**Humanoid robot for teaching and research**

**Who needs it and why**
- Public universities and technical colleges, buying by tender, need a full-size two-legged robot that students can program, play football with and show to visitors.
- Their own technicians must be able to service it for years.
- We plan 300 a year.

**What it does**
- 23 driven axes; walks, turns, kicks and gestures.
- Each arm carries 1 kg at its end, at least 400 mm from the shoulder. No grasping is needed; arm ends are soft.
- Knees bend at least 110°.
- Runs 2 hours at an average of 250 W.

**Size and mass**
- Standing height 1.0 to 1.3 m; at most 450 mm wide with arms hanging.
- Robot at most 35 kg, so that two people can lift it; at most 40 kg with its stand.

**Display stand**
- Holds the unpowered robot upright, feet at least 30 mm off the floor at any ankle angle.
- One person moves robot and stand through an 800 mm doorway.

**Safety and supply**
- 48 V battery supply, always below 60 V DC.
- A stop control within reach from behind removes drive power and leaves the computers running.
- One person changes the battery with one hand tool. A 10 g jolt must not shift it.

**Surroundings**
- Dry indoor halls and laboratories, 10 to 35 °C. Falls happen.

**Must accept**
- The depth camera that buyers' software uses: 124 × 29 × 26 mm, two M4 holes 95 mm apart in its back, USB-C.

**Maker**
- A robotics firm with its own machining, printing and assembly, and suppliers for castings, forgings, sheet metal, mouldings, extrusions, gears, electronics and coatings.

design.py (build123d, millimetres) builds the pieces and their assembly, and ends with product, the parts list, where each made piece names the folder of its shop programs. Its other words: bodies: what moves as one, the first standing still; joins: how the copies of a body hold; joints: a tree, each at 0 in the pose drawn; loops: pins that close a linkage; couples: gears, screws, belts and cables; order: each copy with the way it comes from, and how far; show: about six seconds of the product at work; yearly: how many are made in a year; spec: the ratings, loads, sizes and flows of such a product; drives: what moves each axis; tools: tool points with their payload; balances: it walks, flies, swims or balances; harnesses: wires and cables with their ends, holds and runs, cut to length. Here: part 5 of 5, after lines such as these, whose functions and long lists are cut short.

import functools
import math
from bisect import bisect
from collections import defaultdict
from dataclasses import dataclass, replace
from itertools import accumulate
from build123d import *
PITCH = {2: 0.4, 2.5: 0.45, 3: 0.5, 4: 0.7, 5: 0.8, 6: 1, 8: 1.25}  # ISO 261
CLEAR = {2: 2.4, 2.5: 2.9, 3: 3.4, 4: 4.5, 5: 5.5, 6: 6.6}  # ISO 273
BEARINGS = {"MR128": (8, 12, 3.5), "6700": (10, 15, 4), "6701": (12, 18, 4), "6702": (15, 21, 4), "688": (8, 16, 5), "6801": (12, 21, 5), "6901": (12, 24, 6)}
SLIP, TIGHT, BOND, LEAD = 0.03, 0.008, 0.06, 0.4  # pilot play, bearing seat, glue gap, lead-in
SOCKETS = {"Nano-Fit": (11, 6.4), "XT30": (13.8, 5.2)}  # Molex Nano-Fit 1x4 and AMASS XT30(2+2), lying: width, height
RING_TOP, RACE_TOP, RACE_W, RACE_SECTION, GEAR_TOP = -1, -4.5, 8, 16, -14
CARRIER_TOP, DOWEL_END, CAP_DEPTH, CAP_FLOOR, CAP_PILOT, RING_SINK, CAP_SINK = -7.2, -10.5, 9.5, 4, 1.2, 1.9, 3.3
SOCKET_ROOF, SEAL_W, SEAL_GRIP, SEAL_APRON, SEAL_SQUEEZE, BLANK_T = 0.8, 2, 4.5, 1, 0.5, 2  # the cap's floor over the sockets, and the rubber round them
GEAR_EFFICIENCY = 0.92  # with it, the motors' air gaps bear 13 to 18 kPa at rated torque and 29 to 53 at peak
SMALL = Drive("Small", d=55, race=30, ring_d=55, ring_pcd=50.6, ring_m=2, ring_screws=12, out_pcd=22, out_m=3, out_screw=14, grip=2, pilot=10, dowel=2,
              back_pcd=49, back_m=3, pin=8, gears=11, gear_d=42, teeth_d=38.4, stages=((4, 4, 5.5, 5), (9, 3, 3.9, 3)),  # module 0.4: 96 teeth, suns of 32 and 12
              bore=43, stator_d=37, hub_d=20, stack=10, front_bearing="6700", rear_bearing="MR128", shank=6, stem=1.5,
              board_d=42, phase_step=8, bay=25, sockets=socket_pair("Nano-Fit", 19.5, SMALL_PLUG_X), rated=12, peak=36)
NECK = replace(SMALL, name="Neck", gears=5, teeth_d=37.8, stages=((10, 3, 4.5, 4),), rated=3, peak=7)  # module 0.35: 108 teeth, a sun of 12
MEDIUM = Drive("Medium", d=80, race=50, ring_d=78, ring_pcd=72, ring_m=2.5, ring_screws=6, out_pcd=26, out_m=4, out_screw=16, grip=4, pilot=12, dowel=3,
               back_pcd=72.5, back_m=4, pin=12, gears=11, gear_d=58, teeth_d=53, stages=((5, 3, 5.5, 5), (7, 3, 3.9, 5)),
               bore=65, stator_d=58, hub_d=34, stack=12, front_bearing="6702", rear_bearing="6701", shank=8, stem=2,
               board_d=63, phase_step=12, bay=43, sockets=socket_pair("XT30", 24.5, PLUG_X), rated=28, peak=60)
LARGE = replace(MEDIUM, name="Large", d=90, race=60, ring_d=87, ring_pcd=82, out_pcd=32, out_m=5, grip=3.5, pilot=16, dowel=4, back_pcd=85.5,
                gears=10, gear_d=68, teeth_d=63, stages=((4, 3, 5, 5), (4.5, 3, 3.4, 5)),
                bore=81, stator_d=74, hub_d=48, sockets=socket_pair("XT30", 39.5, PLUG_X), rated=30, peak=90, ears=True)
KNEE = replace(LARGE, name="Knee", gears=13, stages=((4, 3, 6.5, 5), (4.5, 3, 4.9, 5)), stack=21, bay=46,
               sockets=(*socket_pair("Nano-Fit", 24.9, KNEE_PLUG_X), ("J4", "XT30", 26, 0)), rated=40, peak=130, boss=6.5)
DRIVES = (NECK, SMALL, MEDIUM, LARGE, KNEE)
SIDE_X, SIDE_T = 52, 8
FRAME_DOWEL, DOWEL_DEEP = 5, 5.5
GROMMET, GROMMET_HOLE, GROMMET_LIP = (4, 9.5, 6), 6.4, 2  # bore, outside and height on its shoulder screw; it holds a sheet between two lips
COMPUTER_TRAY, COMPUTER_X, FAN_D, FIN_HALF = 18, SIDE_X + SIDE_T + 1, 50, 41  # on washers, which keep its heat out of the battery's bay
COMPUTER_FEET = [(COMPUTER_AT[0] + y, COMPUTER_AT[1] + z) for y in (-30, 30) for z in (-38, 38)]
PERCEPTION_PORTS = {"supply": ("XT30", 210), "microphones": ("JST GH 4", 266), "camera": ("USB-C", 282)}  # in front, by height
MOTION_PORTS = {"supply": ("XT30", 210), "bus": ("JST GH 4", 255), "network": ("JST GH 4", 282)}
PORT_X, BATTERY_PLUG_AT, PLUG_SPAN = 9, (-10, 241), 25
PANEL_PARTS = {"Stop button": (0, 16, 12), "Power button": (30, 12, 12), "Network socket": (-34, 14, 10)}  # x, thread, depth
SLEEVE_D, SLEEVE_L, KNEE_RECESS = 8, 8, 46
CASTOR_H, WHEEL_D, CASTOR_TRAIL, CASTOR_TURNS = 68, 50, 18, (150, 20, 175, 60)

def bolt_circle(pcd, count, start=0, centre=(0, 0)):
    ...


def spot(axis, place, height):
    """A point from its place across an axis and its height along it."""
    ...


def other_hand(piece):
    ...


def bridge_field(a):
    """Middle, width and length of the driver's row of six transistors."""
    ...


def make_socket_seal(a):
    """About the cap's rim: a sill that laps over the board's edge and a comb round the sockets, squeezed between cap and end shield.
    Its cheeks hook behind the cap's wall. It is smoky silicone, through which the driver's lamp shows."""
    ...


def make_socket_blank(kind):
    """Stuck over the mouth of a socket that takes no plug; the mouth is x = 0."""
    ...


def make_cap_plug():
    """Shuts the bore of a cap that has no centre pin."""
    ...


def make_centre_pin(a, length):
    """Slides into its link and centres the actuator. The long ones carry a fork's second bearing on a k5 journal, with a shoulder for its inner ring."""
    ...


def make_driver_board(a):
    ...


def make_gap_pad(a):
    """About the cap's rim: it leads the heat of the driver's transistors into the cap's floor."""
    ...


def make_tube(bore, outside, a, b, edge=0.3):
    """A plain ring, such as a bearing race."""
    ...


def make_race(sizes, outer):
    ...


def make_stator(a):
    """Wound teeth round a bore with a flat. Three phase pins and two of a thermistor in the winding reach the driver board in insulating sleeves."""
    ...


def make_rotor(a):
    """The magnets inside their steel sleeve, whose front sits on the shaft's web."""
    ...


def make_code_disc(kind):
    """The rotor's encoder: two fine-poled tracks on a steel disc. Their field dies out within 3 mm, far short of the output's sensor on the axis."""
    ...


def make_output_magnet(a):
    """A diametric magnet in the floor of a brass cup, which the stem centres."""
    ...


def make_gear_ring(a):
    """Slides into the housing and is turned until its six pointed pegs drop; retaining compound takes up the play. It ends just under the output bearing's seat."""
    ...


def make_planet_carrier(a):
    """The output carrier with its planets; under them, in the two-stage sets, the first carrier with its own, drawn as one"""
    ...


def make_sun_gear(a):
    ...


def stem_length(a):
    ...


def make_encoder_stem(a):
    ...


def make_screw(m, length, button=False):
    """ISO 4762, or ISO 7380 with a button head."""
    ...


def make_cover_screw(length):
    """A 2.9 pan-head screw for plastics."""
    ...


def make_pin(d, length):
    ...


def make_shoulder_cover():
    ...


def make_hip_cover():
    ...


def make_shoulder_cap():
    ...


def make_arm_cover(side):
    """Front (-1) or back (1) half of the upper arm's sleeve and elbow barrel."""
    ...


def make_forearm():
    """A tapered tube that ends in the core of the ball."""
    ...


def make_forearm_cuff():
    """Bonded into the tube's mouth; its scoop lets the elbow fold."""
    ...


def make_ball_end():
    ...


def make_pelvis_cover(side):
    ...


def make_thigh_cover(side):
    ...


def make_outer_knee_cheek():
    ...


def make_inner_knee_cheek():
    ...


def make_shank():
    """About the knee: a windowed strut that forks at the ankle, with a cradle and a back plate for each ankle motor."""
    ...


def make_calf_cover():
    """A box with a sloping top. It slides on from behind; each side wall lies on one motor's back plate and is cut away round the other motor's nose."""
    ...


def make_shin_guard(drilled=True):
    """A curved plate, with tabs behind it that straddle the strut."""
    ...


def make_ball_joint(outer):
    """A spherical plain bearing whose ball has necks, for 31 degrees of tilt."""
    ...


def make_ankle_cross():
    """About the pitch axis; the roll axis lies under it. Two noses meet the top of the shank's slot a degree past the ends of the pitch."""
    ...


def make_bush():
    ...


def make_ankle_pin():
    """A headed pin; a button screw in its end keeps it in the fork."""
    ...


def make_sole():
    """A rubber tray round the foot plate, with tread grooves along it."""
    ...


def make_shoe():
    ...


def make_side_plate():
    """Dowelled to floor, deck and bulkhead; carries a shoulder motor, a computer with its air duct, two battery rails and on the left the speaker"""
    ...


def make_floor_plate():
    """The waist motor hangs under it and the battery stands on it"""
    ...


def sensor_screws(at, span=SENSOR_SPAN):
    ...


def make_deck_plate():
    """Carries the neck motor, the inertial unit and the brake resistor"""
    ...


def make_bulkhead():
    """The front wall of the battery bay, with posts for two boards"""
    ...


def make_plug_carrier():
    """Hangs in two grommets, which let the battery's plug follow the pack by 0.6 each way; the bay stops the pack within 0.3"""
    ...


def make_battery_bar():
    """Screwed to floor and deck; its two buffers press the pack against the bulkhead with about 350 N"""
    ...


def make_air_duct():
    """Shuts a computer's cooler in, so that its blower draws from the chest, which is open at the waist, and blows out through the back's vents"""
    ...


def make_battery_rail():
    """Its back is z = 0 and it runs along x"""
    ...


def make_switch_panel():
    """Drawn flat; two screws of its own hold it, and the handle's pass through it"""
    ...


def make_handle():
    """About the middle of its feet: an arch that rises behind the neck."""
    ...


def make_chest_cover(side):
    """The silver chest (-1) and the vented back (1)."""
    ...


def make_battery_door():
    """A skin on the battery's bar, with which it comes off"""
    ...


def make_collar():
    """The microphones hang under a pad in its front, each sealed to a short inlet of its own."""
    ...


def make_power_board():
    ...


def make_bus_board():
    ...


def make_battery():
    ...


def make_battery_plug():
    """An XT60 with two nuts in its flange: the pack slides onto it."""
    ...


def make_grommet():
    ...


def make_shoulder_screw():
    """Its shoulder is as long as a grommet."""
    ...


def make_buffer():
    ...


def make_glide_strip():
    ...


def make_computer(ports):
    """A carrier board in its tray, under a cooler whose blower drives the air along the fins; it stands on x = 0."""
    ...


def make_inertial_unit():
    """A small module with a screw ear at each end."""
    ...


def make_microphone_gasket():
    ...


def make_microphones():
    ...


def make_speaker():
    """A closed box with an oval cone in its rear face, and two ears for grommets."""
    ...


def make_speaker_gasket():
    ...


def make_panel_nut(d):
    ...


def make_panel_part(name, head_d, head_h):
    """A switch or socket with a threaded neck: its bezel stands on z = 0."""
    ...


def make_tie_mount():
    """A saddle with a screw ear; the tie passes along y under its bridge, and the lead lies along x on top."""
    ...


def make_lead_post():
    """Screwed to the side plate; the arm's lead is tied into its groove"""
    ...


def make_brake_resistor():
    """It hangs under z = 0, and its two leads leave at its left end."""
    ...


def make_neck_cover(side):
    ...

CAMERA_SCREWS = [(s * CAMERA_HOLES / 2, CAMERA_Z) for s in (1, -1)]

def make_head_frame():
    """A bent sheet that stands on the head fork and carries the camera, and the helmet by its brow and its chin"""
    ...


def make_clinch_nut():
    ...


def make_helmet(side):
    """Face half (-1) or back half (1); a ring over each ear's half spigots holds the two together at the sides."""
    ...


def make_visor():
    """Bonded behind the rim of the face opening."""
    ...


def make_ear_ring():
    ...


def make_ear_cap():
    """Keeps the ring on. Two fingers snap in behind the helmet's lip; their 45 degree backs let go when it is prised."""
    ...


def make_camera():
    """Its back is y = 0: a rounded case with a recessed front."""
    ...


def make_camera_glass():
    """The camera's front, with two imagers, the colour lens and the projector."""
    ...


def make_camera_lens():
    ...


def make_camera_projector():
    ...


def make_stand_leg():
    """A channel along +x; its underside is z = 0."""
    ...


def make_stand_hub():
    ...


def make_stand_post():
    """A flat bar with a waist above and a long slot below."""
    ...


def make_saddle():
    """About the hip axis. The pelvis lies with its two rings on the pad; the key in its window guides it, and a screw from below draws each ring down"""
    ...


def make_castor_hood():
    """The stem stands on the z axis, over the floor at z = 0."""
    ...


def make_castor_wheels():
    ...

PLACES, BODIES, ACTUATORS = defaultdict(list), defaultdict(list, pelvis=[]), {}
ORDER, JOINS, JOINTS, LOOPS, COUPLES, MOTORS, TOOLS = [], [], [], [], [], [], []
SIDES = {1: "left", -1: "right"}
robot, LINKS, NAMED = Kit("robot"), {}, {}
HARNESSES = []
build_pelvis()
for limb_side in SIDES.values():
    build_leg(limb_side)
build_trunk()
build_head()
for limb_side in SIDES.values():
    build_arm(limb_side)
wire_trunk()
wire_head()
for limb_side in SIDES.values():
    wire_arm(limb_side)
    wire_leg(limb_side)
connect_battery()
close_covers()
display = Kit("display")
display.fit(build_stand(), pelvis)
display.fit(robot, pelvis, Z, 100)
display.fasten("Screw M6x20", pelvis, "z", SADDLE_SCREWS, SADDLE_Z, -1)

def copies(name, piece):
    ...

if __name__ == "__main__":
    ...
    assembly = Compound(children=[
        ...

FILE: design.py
        *copies("Left outer knee cheek", make_outer_knee_cheek()),  # Left outer knee cheek
        *copies("Right outer knee cheek", other_hand(make_outer_knee_cheek())),  # Right outer knee cheek
        *copies("Left inner knee cheek", make_inner_knee_cheek()),  # Left inner knee cheek
        *copies("Right inner knee cheek", other_hand(make_inner_knee_cheek())),  # Right inner knee cheek
        *copies("Left shank", make_shank()),  # Left shank
        *copies("Right shank", other_hand(make_shank())),  # Right shank
        *copies("Ankle cross", make_ankle_cross()),  # Ankle cross
        *copies("Ankle pin", make_ankle_pin()),  # Ankle pin
        *copies("Medium centre pin 10", make_centre_pin(MEDIUM, 10)),  # Medium centre pin 10
        *copies("Medium centre pin 17", make_centre_pin(MEDIUM, 17)),  # Medium centre pin 17
        *copies("Knee centre pin 15", make_centre_pin(KNEE, 15)),  # Knee centre pin 15
        *copies("Small centre pin 8", make_centre_pin(SMALL, 8)),  # Small centre pin 8
        *copies("Small centre pin 14", make_centre_pin(SMALL, 14)),  # Small centre pin 14
        *copies("Small centre pin 17", make_centre_pin(SMALL, 17)),  # Small centre pin 17
        *copies("Floor plate", make_floor_plate()),  # Floor plate
        *copies("Deck plate", make_deck_plate()),  # Deck plate
        *copies("Bulkhead", make_bulkhead()),  # Bulkhead
        *copies("Left side plate", make_side_plate()),  # Left side plate
        *copies("Right side plate", other_hand(make_side_plate())),  # Right side plate
        *copies("Battery bar", make_battery_bar()),  # Battery bar
        *copies("Stand hub", make_stand_hub()),  # Stand hub
        *copies("Stand post", make_stand_post()),  # Stand post
        *copies("Stand leg", make_stand_leg()),  # Stand leg
        *copies("Saddle", make_saddle()),  # Saddle
        *copies("Ear ring", make_ear_ring()),  # Ear ring
        *copies("Head frame", make_head_frame()),  # Head frame
        *copies("Switch panel", make_switch_panel()),  # Switch panel
        *copies("Plug carrier", make_plug_carrier()),  # Plug carrier
        *copies("Chest cover", make_chest_cover(-1)),  # Chest cover
        *copies("Back cover", make_chest_cover(1)),  # Back cover
        *copies("Pelvis front cover", make_pelvis_cover(-1)),  # Pelvis front cover
        *copies("Pelvis back cover", make_pelvis_cover(1)),  # Pelvis back cover
        *copies("Face shell", make_helmet(-1)),  # Face shell
        *copies("Head back shell", make_helmet(1)),  # Head back shell
        *copies("Arm front cover", make_arm_cover(-1)),  # Arm front cover
        *copies("Arm back cover", make_arm_cover(1)),  # Arm back cover
        *copies("Thigh front cover", make_thigh_cover(-1)),  # Thigh front cover
        *copies("Thigh back cover", make_thigh_cover(1)),  # Thigh back cover
        *copies("Shin guard", make_shin_guard()),  # Shin guard
        *copies("Shoe", make_shoe()),  # Shoe
        *copies("Forearm", make_forearm()),  # Forearm
        *copies("Forearm cuff", make_forearm_cuff()),  # Forearm cuff
        *copies("Battery door", make_battery_door()),  # Battery door
        *copies("Ear cap", make_ear_cap()),  # Ear cap
        *copies("Collar", make_collar()),  # Collar
        *copies("Shoulder cap", make_shoulder_cap()),  # Shoulder cap
        *copies("Left shoulder cover", make_shoulder_cover()),  # Left shoulder cover
        *copies("Right shoulder cover", other_hand(make_shoulder_cover())),  # Right shoulder cover
        *copies("Left hip cover", make_hip_cover()),  # Left hip cover
        *copies("Right hip cover", other_hand(make_hip_cover())),  # Right hip cover
        *copies("Left calf cover", make_calf_cover()),  # Left calf cover
        *copies("Right calf cover", other_hand(make_calf_cover())),  # Right calf cover
        *copies("Neck front cover", make_neck_cover(-1)),  # Neck front cover
        *copies("Neck back cover", make_neck_cover(1)),  # Neck back cover
        *copies("Handle", make_handle()),  # Handle
        *copies("Battery rail", make_battery_rail()),  # Battery rail
        *copies("Lead post", make_lead_post()),  # Lead post
        *copies("Left air duct", make_air_duct()),  # Left air duct
        *copies("Right air duct", other_hand(make_air_duct())),  # Right air duct
        *copies("Visor", make_visor()),  # Visor
        *copies("Sole", make_sole()),  # Sole
        *copies("Ball end", make_ball_end()),  # Ball end
        *copies("Small socket seal", make_socket_seal(SMALL)),  # Small socket seal
        *copies("Medium socket seal", make_socket_seal(MEDIUM)),  # Medium socket seal
        *copies("Large socket seal", make_socket_seal(LARGE)),  # Large socket seal
        *copies("Knee socket seal", make_socket_seal(KNEE)),  # Knee socket seal
        *copies("Small driver board", make_driver_board(SMALL)),  # Small driver board
        *copies("Large driver board", make_driver_board(MEDIUM)),  # Large driver board
        *copies("Hip pitch driver board", make_driver_board(LARGE)),  # Hip pitch driver board
        *copies("Knee driver board", make_driver_board(KNEE)),  # Knee driver board
        *copies("Power board", make_power_board()),  # Power board
        *copies("Bus board", make_bus_board()),  # Bus board
        *copies("Dowel 3x14", make_pin(3, 14)),  # Dowel 3x14
        *copies("Screw M2.5x6", make_screw(2.5, 6)),  # Screw M2.5x6
        *copies("Screw M2x6", make_screw(2, 6)),  # Screw M2x6
        *copies("Screw M2x12", make_screw(2, 12)),  # Screw M2x12
        *copies("Screw M4x20", make_screw(4, 20)),  # Screw M4x20
        *copies("Screw M4x22", make_screw(4, 22)),  # Screw M4x22
        *copies("Dowel 4x14", make_pin(4, 14)),  # Dowel 4x14
        *copies("Dowel 5x10", make_pin(FRAME_DOWEL, 10)),  # Dowel 5x10
        *copies("Screw M4x12", make_screw(4, 12)),  # Screw M4x12
        *copies("Screw M2.5x8", make_screw(2.5, 8)),  # Screw M2.5x8
        *copies("Screw M5x16", make_screw(5, 16)),  # Screw M5x16
        *copies("Screw M4x25", make_screw(4, 25)),  # Screw M4x25
        *copies("Screw M4x16", make_screw(4, 16)),  # Screw M4x16
        *copies("Screw M3x10", make_screw(3, 10)),  # Screw M3x10
        *copies("Button screw M3x8", make_screw(3, 8, button=True)),  # Button screw M3x8
        *copies("Button screw M2.5x5", make_screw(2.5, 5, button=True)),  # Button screw M2.5x5
        *copies("Screw M4x10", make_screw(4, 10)),  # Screw M4x10
        *copies("Button screw M5x8", make_screw(5, 8, button=True)),  # Button screw M5x8
        *copies("Cover screw 13", make_cover_screw(13)),  # Cover screw 13
        *copies("Dowel 2x14", make_pin(2, 14)),  # Dowel 2x14
        *copies("Screw M3x18", make_screw(3, 18)),  # Screw M3x18
        *copies("Button screw M5x20", make_screw(5, 20, button=True)),  # Button screw M5x20
        *copies("Screw M3x14", make_screw(3, 14)),  # Screw M3x14
        *copies("Screw M5x30", make_screw(5, 30)),  # Screw M5x30
        *copies("Screw M5x25", make_screw(5, 25)),  # Screw M5x25
        *copies("Screw M3x8", make_screw(3, 8)),  # Screw M3x8
        *copies("Clinch nut M3", make_clinch_nut()),  # Clinch nut M3
        *copies("Screw M3x12", make_screw(3, 12)),  # Screw M3x12
        *copies("Screw M3x22", make_screw(3, 22)),  # Screw M3x22
        *copies("Cover screw 9.5", make_cover_screw(9.5)),  # Cover screw 9.5
        *copies("Screw M6x20", make_screw(6, 20)),  # Screw M6x20
        *copies("Small stator", make_stator(SMALL)),  # Small stator
        *copies("Small rotor", make_rotor(SMALL)),  # Small rotor
        *copies("Medium stator", make_stator(MEDIUM)),  # Medium stator
        *copies("Medium rotor", make_rotor(MEDIUM)),  # Medium rotor
        *copies("Large stator", make_stator(LARGE)),  # Large stator
        *copies("Large rotor", make_rotor(LARGE)),  # Large rotor
        *copies("Knee stator", make_stator(KNEE)),  # Knee stator
        *copies("Knee rotor", make_rotor(KNEE)),  # Knee rotor
        *copies("Neck gear ring", make_gear_ring(NECK)),  # Neck gear ring
        *copies("Neck sun gear", make_sun_gear(NECK)),  # Neck sun gear
        *copies("Neck planet carrier", make_planet_carrier(NECK)),  # Neck planet carrier
        *copies("Small gear ring", make_gear_ring(SMALL)),  # Small gear ring
        *copies("Small sun gear", make_sun_gear(SMALL)),  # Small sun gear
        *copies("Small planet carrier", make_planet_carrier(SMALL)),  # Small planet carrier
        *copies("Medium gear ring", make_gear_ring(MEDIUM)),  # Medium gear ring
        *copies("Medium sun gear", make_sun_gear(MEDIUM)),  # Medium sun gear
        *copies("Medium planet carrier", make_planet_carrier(MEDIUM)),  # Medium planet carrier
        *copies("Large gear ring", make_gear_ring(LARGE)),  # Large gear ring
        *copies("Large sun gear", make_sun_gear(LARGE)),  # Large sun gear
        *copies("Large planet carrier", make_planet_carrier(LARGE)),  # Large planet carrier
        *copies("Knee gear ring", make_gear_ring(KNEE)),  # Knee gear ring
        *copies("Knee sun gear", make_sun_gear(KNEE)),  # Knee sun gear
        *copies("Knee planet carrier", make_planet_carrier(KNEE)),  # Knee planet carrier
        *copies("Small output bearing inner race", make_race(SMALL.output_bearing, outer=False)),  # Small output bearing inner race
        *copies("Medium output bearing inner race", make_race(MEDIUM.output_bearing, outer=False)),  # Medium output bearing inner race
        *copies("Large output bearing inner race", make_race(LARGE.output_bearing, outer=False)),  # Large output bearing inner race

        *copies("MR128 inner race", make_race(BEARINGS["MR128"], outer=False)),  # MR128 inner race
        *copies("6701 inner race", make_race(BEARINGS["6701"], outer=False)),  # 6701 inner race
        *copies("6700 inner race", make_race(BEARINGS["6700"], outer=False)),  # 6700 inner race
        *copies("6702 inner race", make_race(BEARINGS["6702"], outer=False)),  # 6702 inner race
        *copies("688 inner race", make_race(BEARINGS["688"], outer=False)),  # 688 inner race
        *copies("6801 inner race", make_race(BEARINGS["6801"], outer=False)),  # 6801 inner race
        *copies("6901 inner race", make_race(BEARINGS["6901"], outer=False)),  # 6901 inner race
        *copies("Ball joint inner race", make_ball_joint(outer=False)),  # Ball joint inner race
        *copies("Small output bearing outer race", make_race(SMALL.output_bearing, outer=True)),  # Small output bearing outer race
        *copies("Medium output bearing outer race", make_race(MEDIUM.output_bearing, outer=True)),  # Medium output bearing outer race
        *copies("Large output bearing outer race", make_race(LARGE.output_bearing, outer=True)),  # Large output bearing outer race
        *copies("MR128 outer race", make_race(BEARINGS["MR128"], outer=True)),  # MR128 outer race
        *copies("6701 outer race", make_race(BEARINGS["6701"], outer=True)),  # 6701 outer race
        *copies("6700 outer race", make_race(BEARINGS["6700"], outer=True)),  # 6700 outer race
        *copies("6702 outer race", make_race(BEARINGS["6702"], outer=True)),  # 6702 outer race
        *copies("688 outer race", make_race(BEARINGS["688"], outer=True)),  # 688 outer race
        *copies("6801 outer race", make_race(BEARINGS["6801"], outer=True)),  # 6801 outer race
        *copies("6901 outer race", make_race(BEARINGS["6901"], outer=True)),  # 6901 outer race
        *copies("Ball joint outer race", make_ball_joint(outer=True)),  # Ball joint outer race
        *copies("Insert M3", make_tube(3, 4, 0, -6, 0.1)),  # Insert M3
        *copies("Insert M4", make_tube(4, 5, 0, -6, 0.1)),  # Insert M4
        *copies("Encoder stem 30", make_encoder_stem(NECK)),  # Encoder stem 30
        *copies("Encoder stem 36", make_encoder_stem(SMALL)),  # Encoder stem 36
        *copies("Encoder stem 37", make_encoder_stem(LARGE)),  # Encoder stem 37
        *copies("Encoder stem 38", make_encoder_stem(MEDIUM)),  # Encoder stem 38
        *copies("Encoder stem 49", make_encoder_stem(KNEE)),  # Encoder stem 49
        *copies("Output encoder magnet", make_output_magnet(MEDIUM)),  # Output encoder magnet
        *copies("Small encoder magnet", make_output_magnet(SMALL)),  # Small encoder magnet
        *copies("Nano-Fit blank", make_socket_blank("Nano-Fit")),  # Nano-Fit blank
        *copies("XT30 blank", make_socket_blank("XT30")),  # XT30 blank
        *copies("Cap plug", make_cap_plug()),  # Cap plug
        *copies("Code disc 8", make_code_disc("MR128")),  # Code disc 8
        *copies("Code disc 12", make_code_disc("6701")),  # Code disc 12
        *copies("Small gap pad", make_gap_pad(SMALL)),  # Small gap pad
        *copies("Large gap pad", make_gap_pad(LARGE)),  # Large gap pad
        *copies("Knee sleeve", make_tube(CLEAR[5], SLEEVE_D + TIGHT, 0, SLEEVE_L)),  # Knee sleeve
        *copies("Ankle bush", make_bush()),  # Ankle bush
        *copies("Battery", make_battery()),  # Battery
        *copies("Battery plug", make_battery_plug()),  # Battery plug
        *copies("Battery buffer", make_buffer()),  # Battery buffer
        *copies("Glide strip", make_glide_strip()),  # Glide strip
        *copies("Grommet", make_grommet()),  # Grommet
        *copies("Shoulder screw", make_shoulder_screw()),  # Shoulder screw
        *copies("Nylon washer", make_tube(3.2, 9, 0, COMPUTER_X - SIDE_X - SIDE_T, 0.1)),  # Nylon washer
        *copies("Microphone gasket", make_microphone_gasket()),  # Microphone gasket
        *copies("Speaker gasket", make_speaker_gasket()),  # Speaker gasket
        *copies("Brake resistor", make_brake_resistor()),  # Brake resistor
        *copies("Tie mount", make_tie_mount()),  # Tie mount
        *copies("Perception computer", make_computer(PERCEPTION_PORTS)),  # Perception computer
        *copies("Motion computer", other_hand(make_computer(MOTION_PORTS))),  # Motion computer
        *copies("Inertial unit", make_inertial_unit()),  # Inertial unit
        *copies("Microphone array", make_microphones()),  # Microphone array
        *copies("Speaker", make_speaker()),  # Speaker
        *copies("Stop button", make_panel_part("Stop button", 26, 28)),  # Stop button
        *copies("Power button", make_panel_part("Power button", 10.2, 6)),  # Power button
        *copies("Network socket", make_panel_part("Network socket", 12.2, 12)),  # Network socket
        *copies("Panel nut M16", make_panel_nut(16)),  # Panel nut M16
        *copies("Panel nut M12", make_panel_nut(12)),  # Panel nut M12
        *copies("Panel nut M14", make_panel_nut(14)),  # Panel nut M14
        *copies("Depth camera", make_camera()),  # Depth camera
        *copies("Depth camera glass", make_camera_glass()),  # Depth camera glass
        *copies("Depth camera lens", make_camera_lens()),  # Depth camera lens
        *copies("Depth camera projector", make_camera_projector()),  # Depth camera projector
        *copies("Castor hood", make_castor_hood()),  # Castor hood
        *copies("Castor wheels", make_castor_wheels()),  # Castor wheels
    ])

BLACK, GRAPHITE, ORANGE = "#17181b anodised", "#24262b anodised", "#e2571e anodised"
SILVER, GUNMETAL, GLOSS = "#c4c6ca paint", "#73767d paint", "#08090f plastic"
ALLOY, ALUMINIUM, NYLON, STEEL = "aluminium 7075-T6", "aluminium 6061-T6", "PA12", "alloy steel 42CrMo4"


def made(material, finish, *names):
    return {name: {"folder": name.lower().replace(" ", "_"), "material": material, "finish": finish} for name in names}


def pair(*names):
    return [f"{side} {name}" for name in names for side in ("Left", "Right")]


def sized(sizes, *names):
    return [f"{a.name} {name}" for name in names for a in sizes]


def bought(what, grams, material="steel", finish="steel", **more):
    return {"bought": what, "grams": grams, "material": material, "finish": finish, **more}


def threads(m, axis, places, a, b, male=False):
    return [{"male": male, "d": m, "pitch": PITCH.get(m, 1), "from": spot(axis, p, a), "to": spot(axis, p, b)} for p in places]


def neck_thread(name):
    _, d, depth = PANEL_PARTS[name]
    return threads(d, "z", [(0, 0)], 0, -depth, male=True)


def standard_parts():
    """Machine screws are of class 12.9, button heads 10.9; those in metal go in with thread locker."""
    names = {"Screw ": "ISO4762 ", "Button screw ": "ISO7380 ", "Cover screw ": "TAPPING 2.9x", "Dowel ": "ISO2338 ", "Clinch nut ": "CLINCH "}
    return {piece: {"bought": piece.replace(start, norm)} for piece in PLACES for start, norm in names.items() if piece.startswith(start)}


def drive_parts():
    parts = {}
    for a, watts, stator, rotor in ((SMALL, 100, 62, 27), (MEDIUM, 250, 160, 59), (LARGE, 400, 230, 74), (KNEE, 500, 375, 118)):
        rated, peak = (torque / a.ratio / GEAR_EFFICIENCY for torque in (a.rated, a.peak))
        motor = f"frameless outer-rotor brushless motor {a.stator_d} x {a.stack} with thermistor, 48 V {watts} W, {rated:.2f} N m rated, {peak:.1f} peak"
        parts |= {f"{a.name} stator": bought(motor, stator, finish="copper"), f"{a.name} rotor": bought(motor, rotor, finish="nickel")}
    for a, ring, carrier, sun in ((NECK, 13, 54, 3), (SMALL, 22, 81, 3), (MEDIUM, 38, 175, 5), (LARGE, 41, 225, 12), (KNEE, 53, 255, 15)):
        gears = f"case-hardened planetary reducer set {a.gear_d} x {a.gears}, {a.ratio}:1, {a.peak} N m peak"
        parts |= {f"{a.name} gear ring": bought(gears, ring), f"{a.name} sun gear": bought(gears, sun),
                  f"{a.name} planet carrier": bought(gears, carrier, threads=threads(a.out_m, "z", bolt_circle(a.out_pcd, 6, 30), CARRIER_TOP, GEAR_TOP + 0.5))}
    for ring in ("inner", "outer"):
        for a, grams in ((SMALL, 24), (MEDIUM, 38), (LARGE, 44)):
            parts[f"{a.name} output bearing {ring} race"] = bought(f"crossed roller bearing {a.race} x {a.race + RACE_SECTION} x {RACE_W}, slim series, sealed, preloaded", grams)
        for kind, grams in (("MR128", 0.6), ("6700", 0.9), ("6701", 1.5), ("6702", 1.8)):
            parts[f"{kind} {ring} race"] = bought("ball bearing {}-2RS C3 {} x {} x {}".format(kind, *BEARINGS[kind]), grams)
        parts |= {f"688 {ring} race": {"bought": "BEARING 688"}, f"6801 {ring} race": {"bought": "BEARING 6801"}, f"6901 {ring} race": {"bought": "BEARING 6901"},
                  f"Ball joint {ring} race": bought("high-misalignment spherical plain bearing 5 x 16 x 12, ball 13.5, necks 8.2", 8 if ring == "inner" else 2.5)}
    return parts


FRAMES, WINDINGS = (SMALL, MEDIUM, LARGE), (SMALL, MEDIUM, LARGE, KNEE)


def both(**moves):
    return {f"{side} {name.replace('_', ' ')}": angle for name, angle in moves.items() for side in SIDES.values()}


def stride(lead, trail):
    return {f"{lead} hip pitch": -42, f"{lead} knee": 68, f"{lead} ankle pitch": -20, f"{trail} hip pitch": 14, f"{trail} knee": 22, f"{trail} ankle pitch": -8,
            f"{lead} shoulder pitch": 25, f"{trail} shoulder pitch": -35, f"{lead} elbow": 20, f"{trail} elbow": 55}


product = {
    "name": "Booster T1 humanoid robot on its stand",
    "yearly": 300,
    "pieces": {
        **made(ALUMINIUM, BLACK, *sized(DRIVES, "housing"), *sized(WINDINGS, "rear cap", "end shield")),
        **made(ALLOY, ORANGE, "Small bearing ring", "Medium bearing ring", "Long ankle rod", "Short ankle rod"),
        **made(ALLOY, BLACK, "Large bearing ring", *sized(FRAMES, "output flange"), "Foot plate"),
        **made(STEEL, "steel", *sized(WINDINGS, "rotor shaft")),
        **made(ALLOY, GRAPHITE, "Pelvis", "Hip tongue", "Hip yoke base", "Hip cheek", "Crank", "Ankle seat", "Shoulder yoke", "Shoulder cheek",
               "Arm frame", "Elbow fork", "Head fork", "Fork cheek", "Neck bracket", *pair("shoulder bracket", "hip bracket", "thigh frame", "outer knee cheek", "inner knee cheek", "shank")),
        **made(STEEL, "blackened steel", "Ankle cross", "Ankle pin", *(piece for piece in PLACES if "centre pin" in piece)),
        **made(ALUMINIUM, BLACK, "Floor plate", "Deck plate", "Bulkhead", *pair("side plate"), "Battery bar", "Stand hub", "Stand post", "Stand leg", "Saddle"),
        **made(ALUMINIUM, ORANGE, "Ear ring"),
        **made("aluminium 5052-H32", BLACK, "Head frame", "Switch panel", "Plug carrier"),
        **made("PC-ABS", SILVER, "Chest cover", "Back cover", "Pelvis front cover", "Pelvis back cover"),
        **made("PC-ABS", GUNMETAL, "Face shell", "Head back shell"),
        **made("PC-ABS", "#24262b plastic", "Arm front cover", "Arm back cover", "Thigh front cover", "Thigh back cover", "Shin guard", "Shoe"),
        **made("PA6-GF30", "#24262b plastic", "Forearm", "Forearm cuff"),
        **made(NYLON, SILVER, "Battery door"),
        **made(NYLON, GUNMETAL, "Ear cap", "Collar"),
        **made(NYLON, "#24262b paint", "Shoulder cap", *pair("shoulder cover", "hip cover", "calf cover")),
        **made(NYLON, "#17181b paint", "Neck front cover", "Neck back cover", "Handle"),
        **made(NYLON, "black plastic", "Battery rail", "Lead post", *pair("air duct")),
        **made("resin", GLOSS, "Visor"),
        **made("rubber NR", "#2c2d31 rubber", "Sole", "Ball end"),
        **made("FR4", "green", "Small driver board", "Large driver board", "Knee driver board", "Power board", "Bus board", "Hip pitch driver board"),
        **made("silicone", "#4b4e52 rubber", *sized(WINDINGS, "socket seal")),
        **{f"{a.name} black bearing ring": {"folder": f"{a.name.lower()}_bearing_ring", "material": ALLOY, "finish": BLACK} for a in (SMALL, MEDIUM)},
        **standard_parts(),
        **drive_parts(),
        "Insert M3": {"bought": "INSERT M3x6"},
        "Insert M4": {"bought": "INSERT M4x6"},
        **{f"Encoder stem {stem_length(a)}": bought(f"ground stainless rod {a.stem} m6, cut to {stem_length(a)}", 1 if a.stem > SMALL.stem else 0.5, "stainless steel") for a in DRIVES},
        **{name: bought(f"diametric SmCo encoder magnet 4 x 2 in a brass holder for a {a.stem} mm shaft, to 250 C", 0.7, "brass", "brass")
           for name, a in (("Output encoder magnet", MEDIUM), ("Small encoder magnet", SMALL))},
        **{f"{kind} blank": bought(f"self-adhesive EPDM pad {BLANK_T} thick, cut to the mouth of the {kind} socket", 0.2, "rubber EPDM", "black rubber") for kind in SOCKETS},
        "Cap plug": bought("flush blanking plug for a 12 mm hole", 0.5, "LDPE", "black plastic"),
        **{f"Code disc {bore}": bought(f"magnetic nonius code disc 30 x {bore} for iC-MU, 32 and 31 pole pairs, on a steel carrier", 5, finish="blackened steel") for bore in (8, 12)},
        **{f"{a.name} gap pad": bought("self-adhesive thermal gap pad {1:g} x {2:g} x 2.5, 5 W/mK".format(*bridge_field(a)), 1, "silicone", "grey rubber") for a in (SMALL, LARGE)},
        "Knee sleeve": bought("ground dowel sleeve 8 x 5.5 x 8", 1.7),
        "Ankle bush": bought("flanged plain bush 8 x 10 x 9, PTFE on bronze", 2, "bronze", "bronze"),
        "Battery": bought("lithium battery pack 13S3P 48 V 10.5 Ah with protection board and thermistor", 2700, "plastic", "black plastic"),
        "Battery plug": bought("XT60 panel plug with M2.5 nuts", 6, "PA6", "yellow plastic", threads=threads(2.5, "z", sensor_screws((0, 0), PLUG_SPAN), 2, -2)),
        "Battery buffer": bought("self-adhesive rubber buffer 16 x 4, 50 Shore A", 1, "rubber EPDM", "black rubber"),
        "Glide strip": bought("self-adhesive nylon wear strip 6 x 0.8, cut to 70", 0.4, "PA6", "white plastic"),
        "Grommet": bought("vibration grommet 4 x 9.5 x 6 for a 6.4 hole in 2 mm sheet, 40 Shore A", 0.3, "rubber NBR", "black rubber"),
        "Shoulder screw": bought("socket shoulder screw 4 x 6, M3 x 6", 2, threads=threads(3, "z", [(0, 0)], -GROMMET[2], -GROMMET[2] - 6, male=True)),
        "Nylon washer": bought("glass-filled nylon washer 3.2 x 9 x 1", 0.1, "PA6-GF30", "black plastic"),
        "Microphone gasket": bought("double-sided closed-cell foam tape 1 thick, die-cut 68 x 8", 0.2, "foam", "black rubber"),
        "Speaker gasket": bought("self-adhesive closed-cell foam ring 42 x 18 x 3", 0.2, "foam", "black rubber"),
        "Tie mount": bought("screw-on cable tie saddle for M2.5, heat-stabilised", 0.3, "PA6", "black plastic"),
        "Brake resistor": bought("aluminium-cased wirewound resistor 6.8 ohm 50 W with leads and a built-in 130 C thermal fuse for 10 A at 60 V DC", 32, "aluminium", "#c9a227 anodised"),
        "Perception computer": bought("Jetson Orin NX computer on carrier, 19 V 40 W, with heat sink and 50 mm blower fan", 320, "aluminium", "aluminium", threads=threads(3, "x", COMPUTER_FEET, 0, 8)),
        "Motion computer": bought("Core i7 single-board computer, 19 V 45 W, with heat sink and 50 mm blower fan", 520, "aluminium", "aluminium", threads=threads(3, "x", COMPUTER_FEET, 0, -8)),
        "Inertial unit": bought("9-axis inertial sensor module 5 V 0.3 W", 12, "aluminium", "red paint"),
        "Microphone array": bought("linear six-microphone array module, 12 mm pitch, 5 V 0.5 W", 8, "plastic", "black plastic"),
        "Speaker": bought("boxed speaker 8 ohm 2 W", 30, "plastic", "black plastic"),
        "Stop button": bought("latching emergency stop switch, 16 mm, two normally closed contacts", 18, "plastic", "red plastic", threads=neck_thread("Stop button")),
        "Power button": bought("latching push switch, 12 mm, two poles", 9, threads=neck_thread("Power button")),
        "Network socket": bought("M12 Ethernet panel socket with lead", 14, threads=neck_thread("Network socket")),
        **{f"Panel nut M{d}": bought(f"thin panel nut M{d} x 1", 2, threads=threads(d, "z", [(0, 0)], 0, 3)) for _, d, _ in PANEL_PARTS.values()},
        "Depth camera": bought("RealSense D455 depth camera 5 V 3.5 W", 108, "aluminium", "aluminium", threads=threads(4, "y", [(x, 0) for x, _ in CAMERA_SCREWS], 0, -7)),
        "Depth camera glass": bought("RealSense D455 depth camera 5 V 3.5 W", 8, "glass", GLOSS),
        "Depth camera lens": bought("RealSense D455 depth camera 5 V 3.5 W", 0.2, "aluminium", "aluminium"),
        "Depth camera projector": bought("RealSense D455 depth camera 5 V 3.5 W", 0.3, "glass", "#4a5558 plastic"),
        "Castor hood": bought("twin-wheel castor 50 mm with M8 stem", 45, "PA6", "black plastic", threads=threads(8, "z", [(0, 0)], CASTOR_H, CASTOR_H + 15, True)),
        "Castor wheels": bought("twin-wheel castor 50 mm with M8 stem", 50, "PA6", "black plastic"),
    },
    "bodies": BODIES,
    "joins": JOINS,
    "joints": JOINTS,
    "loops": LOOPS,
    "couples": COUPLES,
    "drives": MOTORS,  # both motors of an ankle serve both axes (with the foot level, 24 N m rated in pitch and 15 in roll); each is listed on one, with its own rating
    "tools": TOOLS,
    "balances": True,
    # Rails: 48 V from the pack (30 A fuse); DRIVE, 48 V behind a switch that the stop button or the power button opens within 0.2 ms; behind 8 A and a
    # soft start that cuts off at 61 V, 19 V 5 A twice, one for each computer, woken by the power button, each with a 6.3 A fuse and a clamp; 5 V from the
    # computers' USB for bus board, inertial unit, microphones and camera; 3.3 V made on the bus board, 5 V and 3.3 V on each driver. The stop button's
    # second contact goes to the bus board, which then turns every bridge off, and which reads DRIVE back. From 56.5 V a chopper puts the brake resistor
    # across DRIVE (8.3 A, 470 W, a tenth of the time at most), behind a 3 A fuse and the resistor's thermal fuse.
    # Each motor, its thermistor and its two encoders sit on the driver in its cap; there are no brakes. DRIVE and CAN are chained from driver to driver,
    # behind time-lag fuses in holders. Legs (15 A, buses A and B; the drivers keep a leg to 12 A on average and 30 A for half a second): hip pitch, roll,
    # yaw and knee, and behind 10 A on the knee's driver, upper and lower ankle. Arms (10 A, C and D): shoulder pitch, roll, twist, elbow. An ankle's pair
    # and an arm are each kept to 8 A on average and 22 A for half a second. Waist (10 A), and neck yaw and pitch (3 A), on bus E. Each driver lowers its
    # current as its winding nears 120 C. The last driver of each chain has its terminator's jumper closed. The blowers are part of the computers.
    "harnesses": HARNESSES,
    "order": ORDER + display.steps,
    "show": [
        {"move": {**both(shoulder_roll=14, elbow=30), "neck yaw": 40, "neck pitch": 30}, "seconds": 0.7},
        {"move": {**stride("left", "right"), "waist": 12, "neck yaw": -20}, "seconds": 0.8},
        {"move": {**stride("right", "left"), "waist": -12, "neck yaw": 10}, "seconds": 0.8},
        {"move": {**stride("left", "right"), "waist": 12, "neck yaw": -10}, "seconds": 0.8},
        {"move": {"left hip pitch": -12, "left knee": 24, "left ankle pitch": -10, "right hip pitch": 30, "right knee": 95, "right hip roll": 14, "right hip yaw": 20,
                  "left hip roll": 6, "left hip yaw": -8, "left ankle roll": -6, "right ankle pitch": 10, **both(shoulder_roll=45), "waist": -20, "neck pitch": 42}, "seconds": 0.8},
        {"move": {"right hip pitch": -70, "right knee": 6, "right ankle roll": 10, "left shoulder pitch": -60, "right shoulder pitch": 35, "waist": 20,
                  "neck pitch": 0}, "seconds": 0.9},
        {"move": {**both(hip_pitch=0, hip_roll=0, hip_yaw=0, knee=0, ankle_pitch=0, ankle_roll=0, shoulder_pitch=-150, shoulder_roll=25, arm_twist=-40, elbow=30),
                  "waist": 0, "neck yaw": 0, "neck pitch": -12}, "seconds": 1},
        {"move": {**both(shoulder_pitch=0, shoulder_roll=0, arm_twist=0, elbow=0), "neck pitch": 0}, "seconds": 1},
    ],
    "spec": {"grams": 33800, "volts": 48, "watts": 250, "run_hours": 2},  # 30 kg of robot, and an estimated 3.8 kg of stand
}
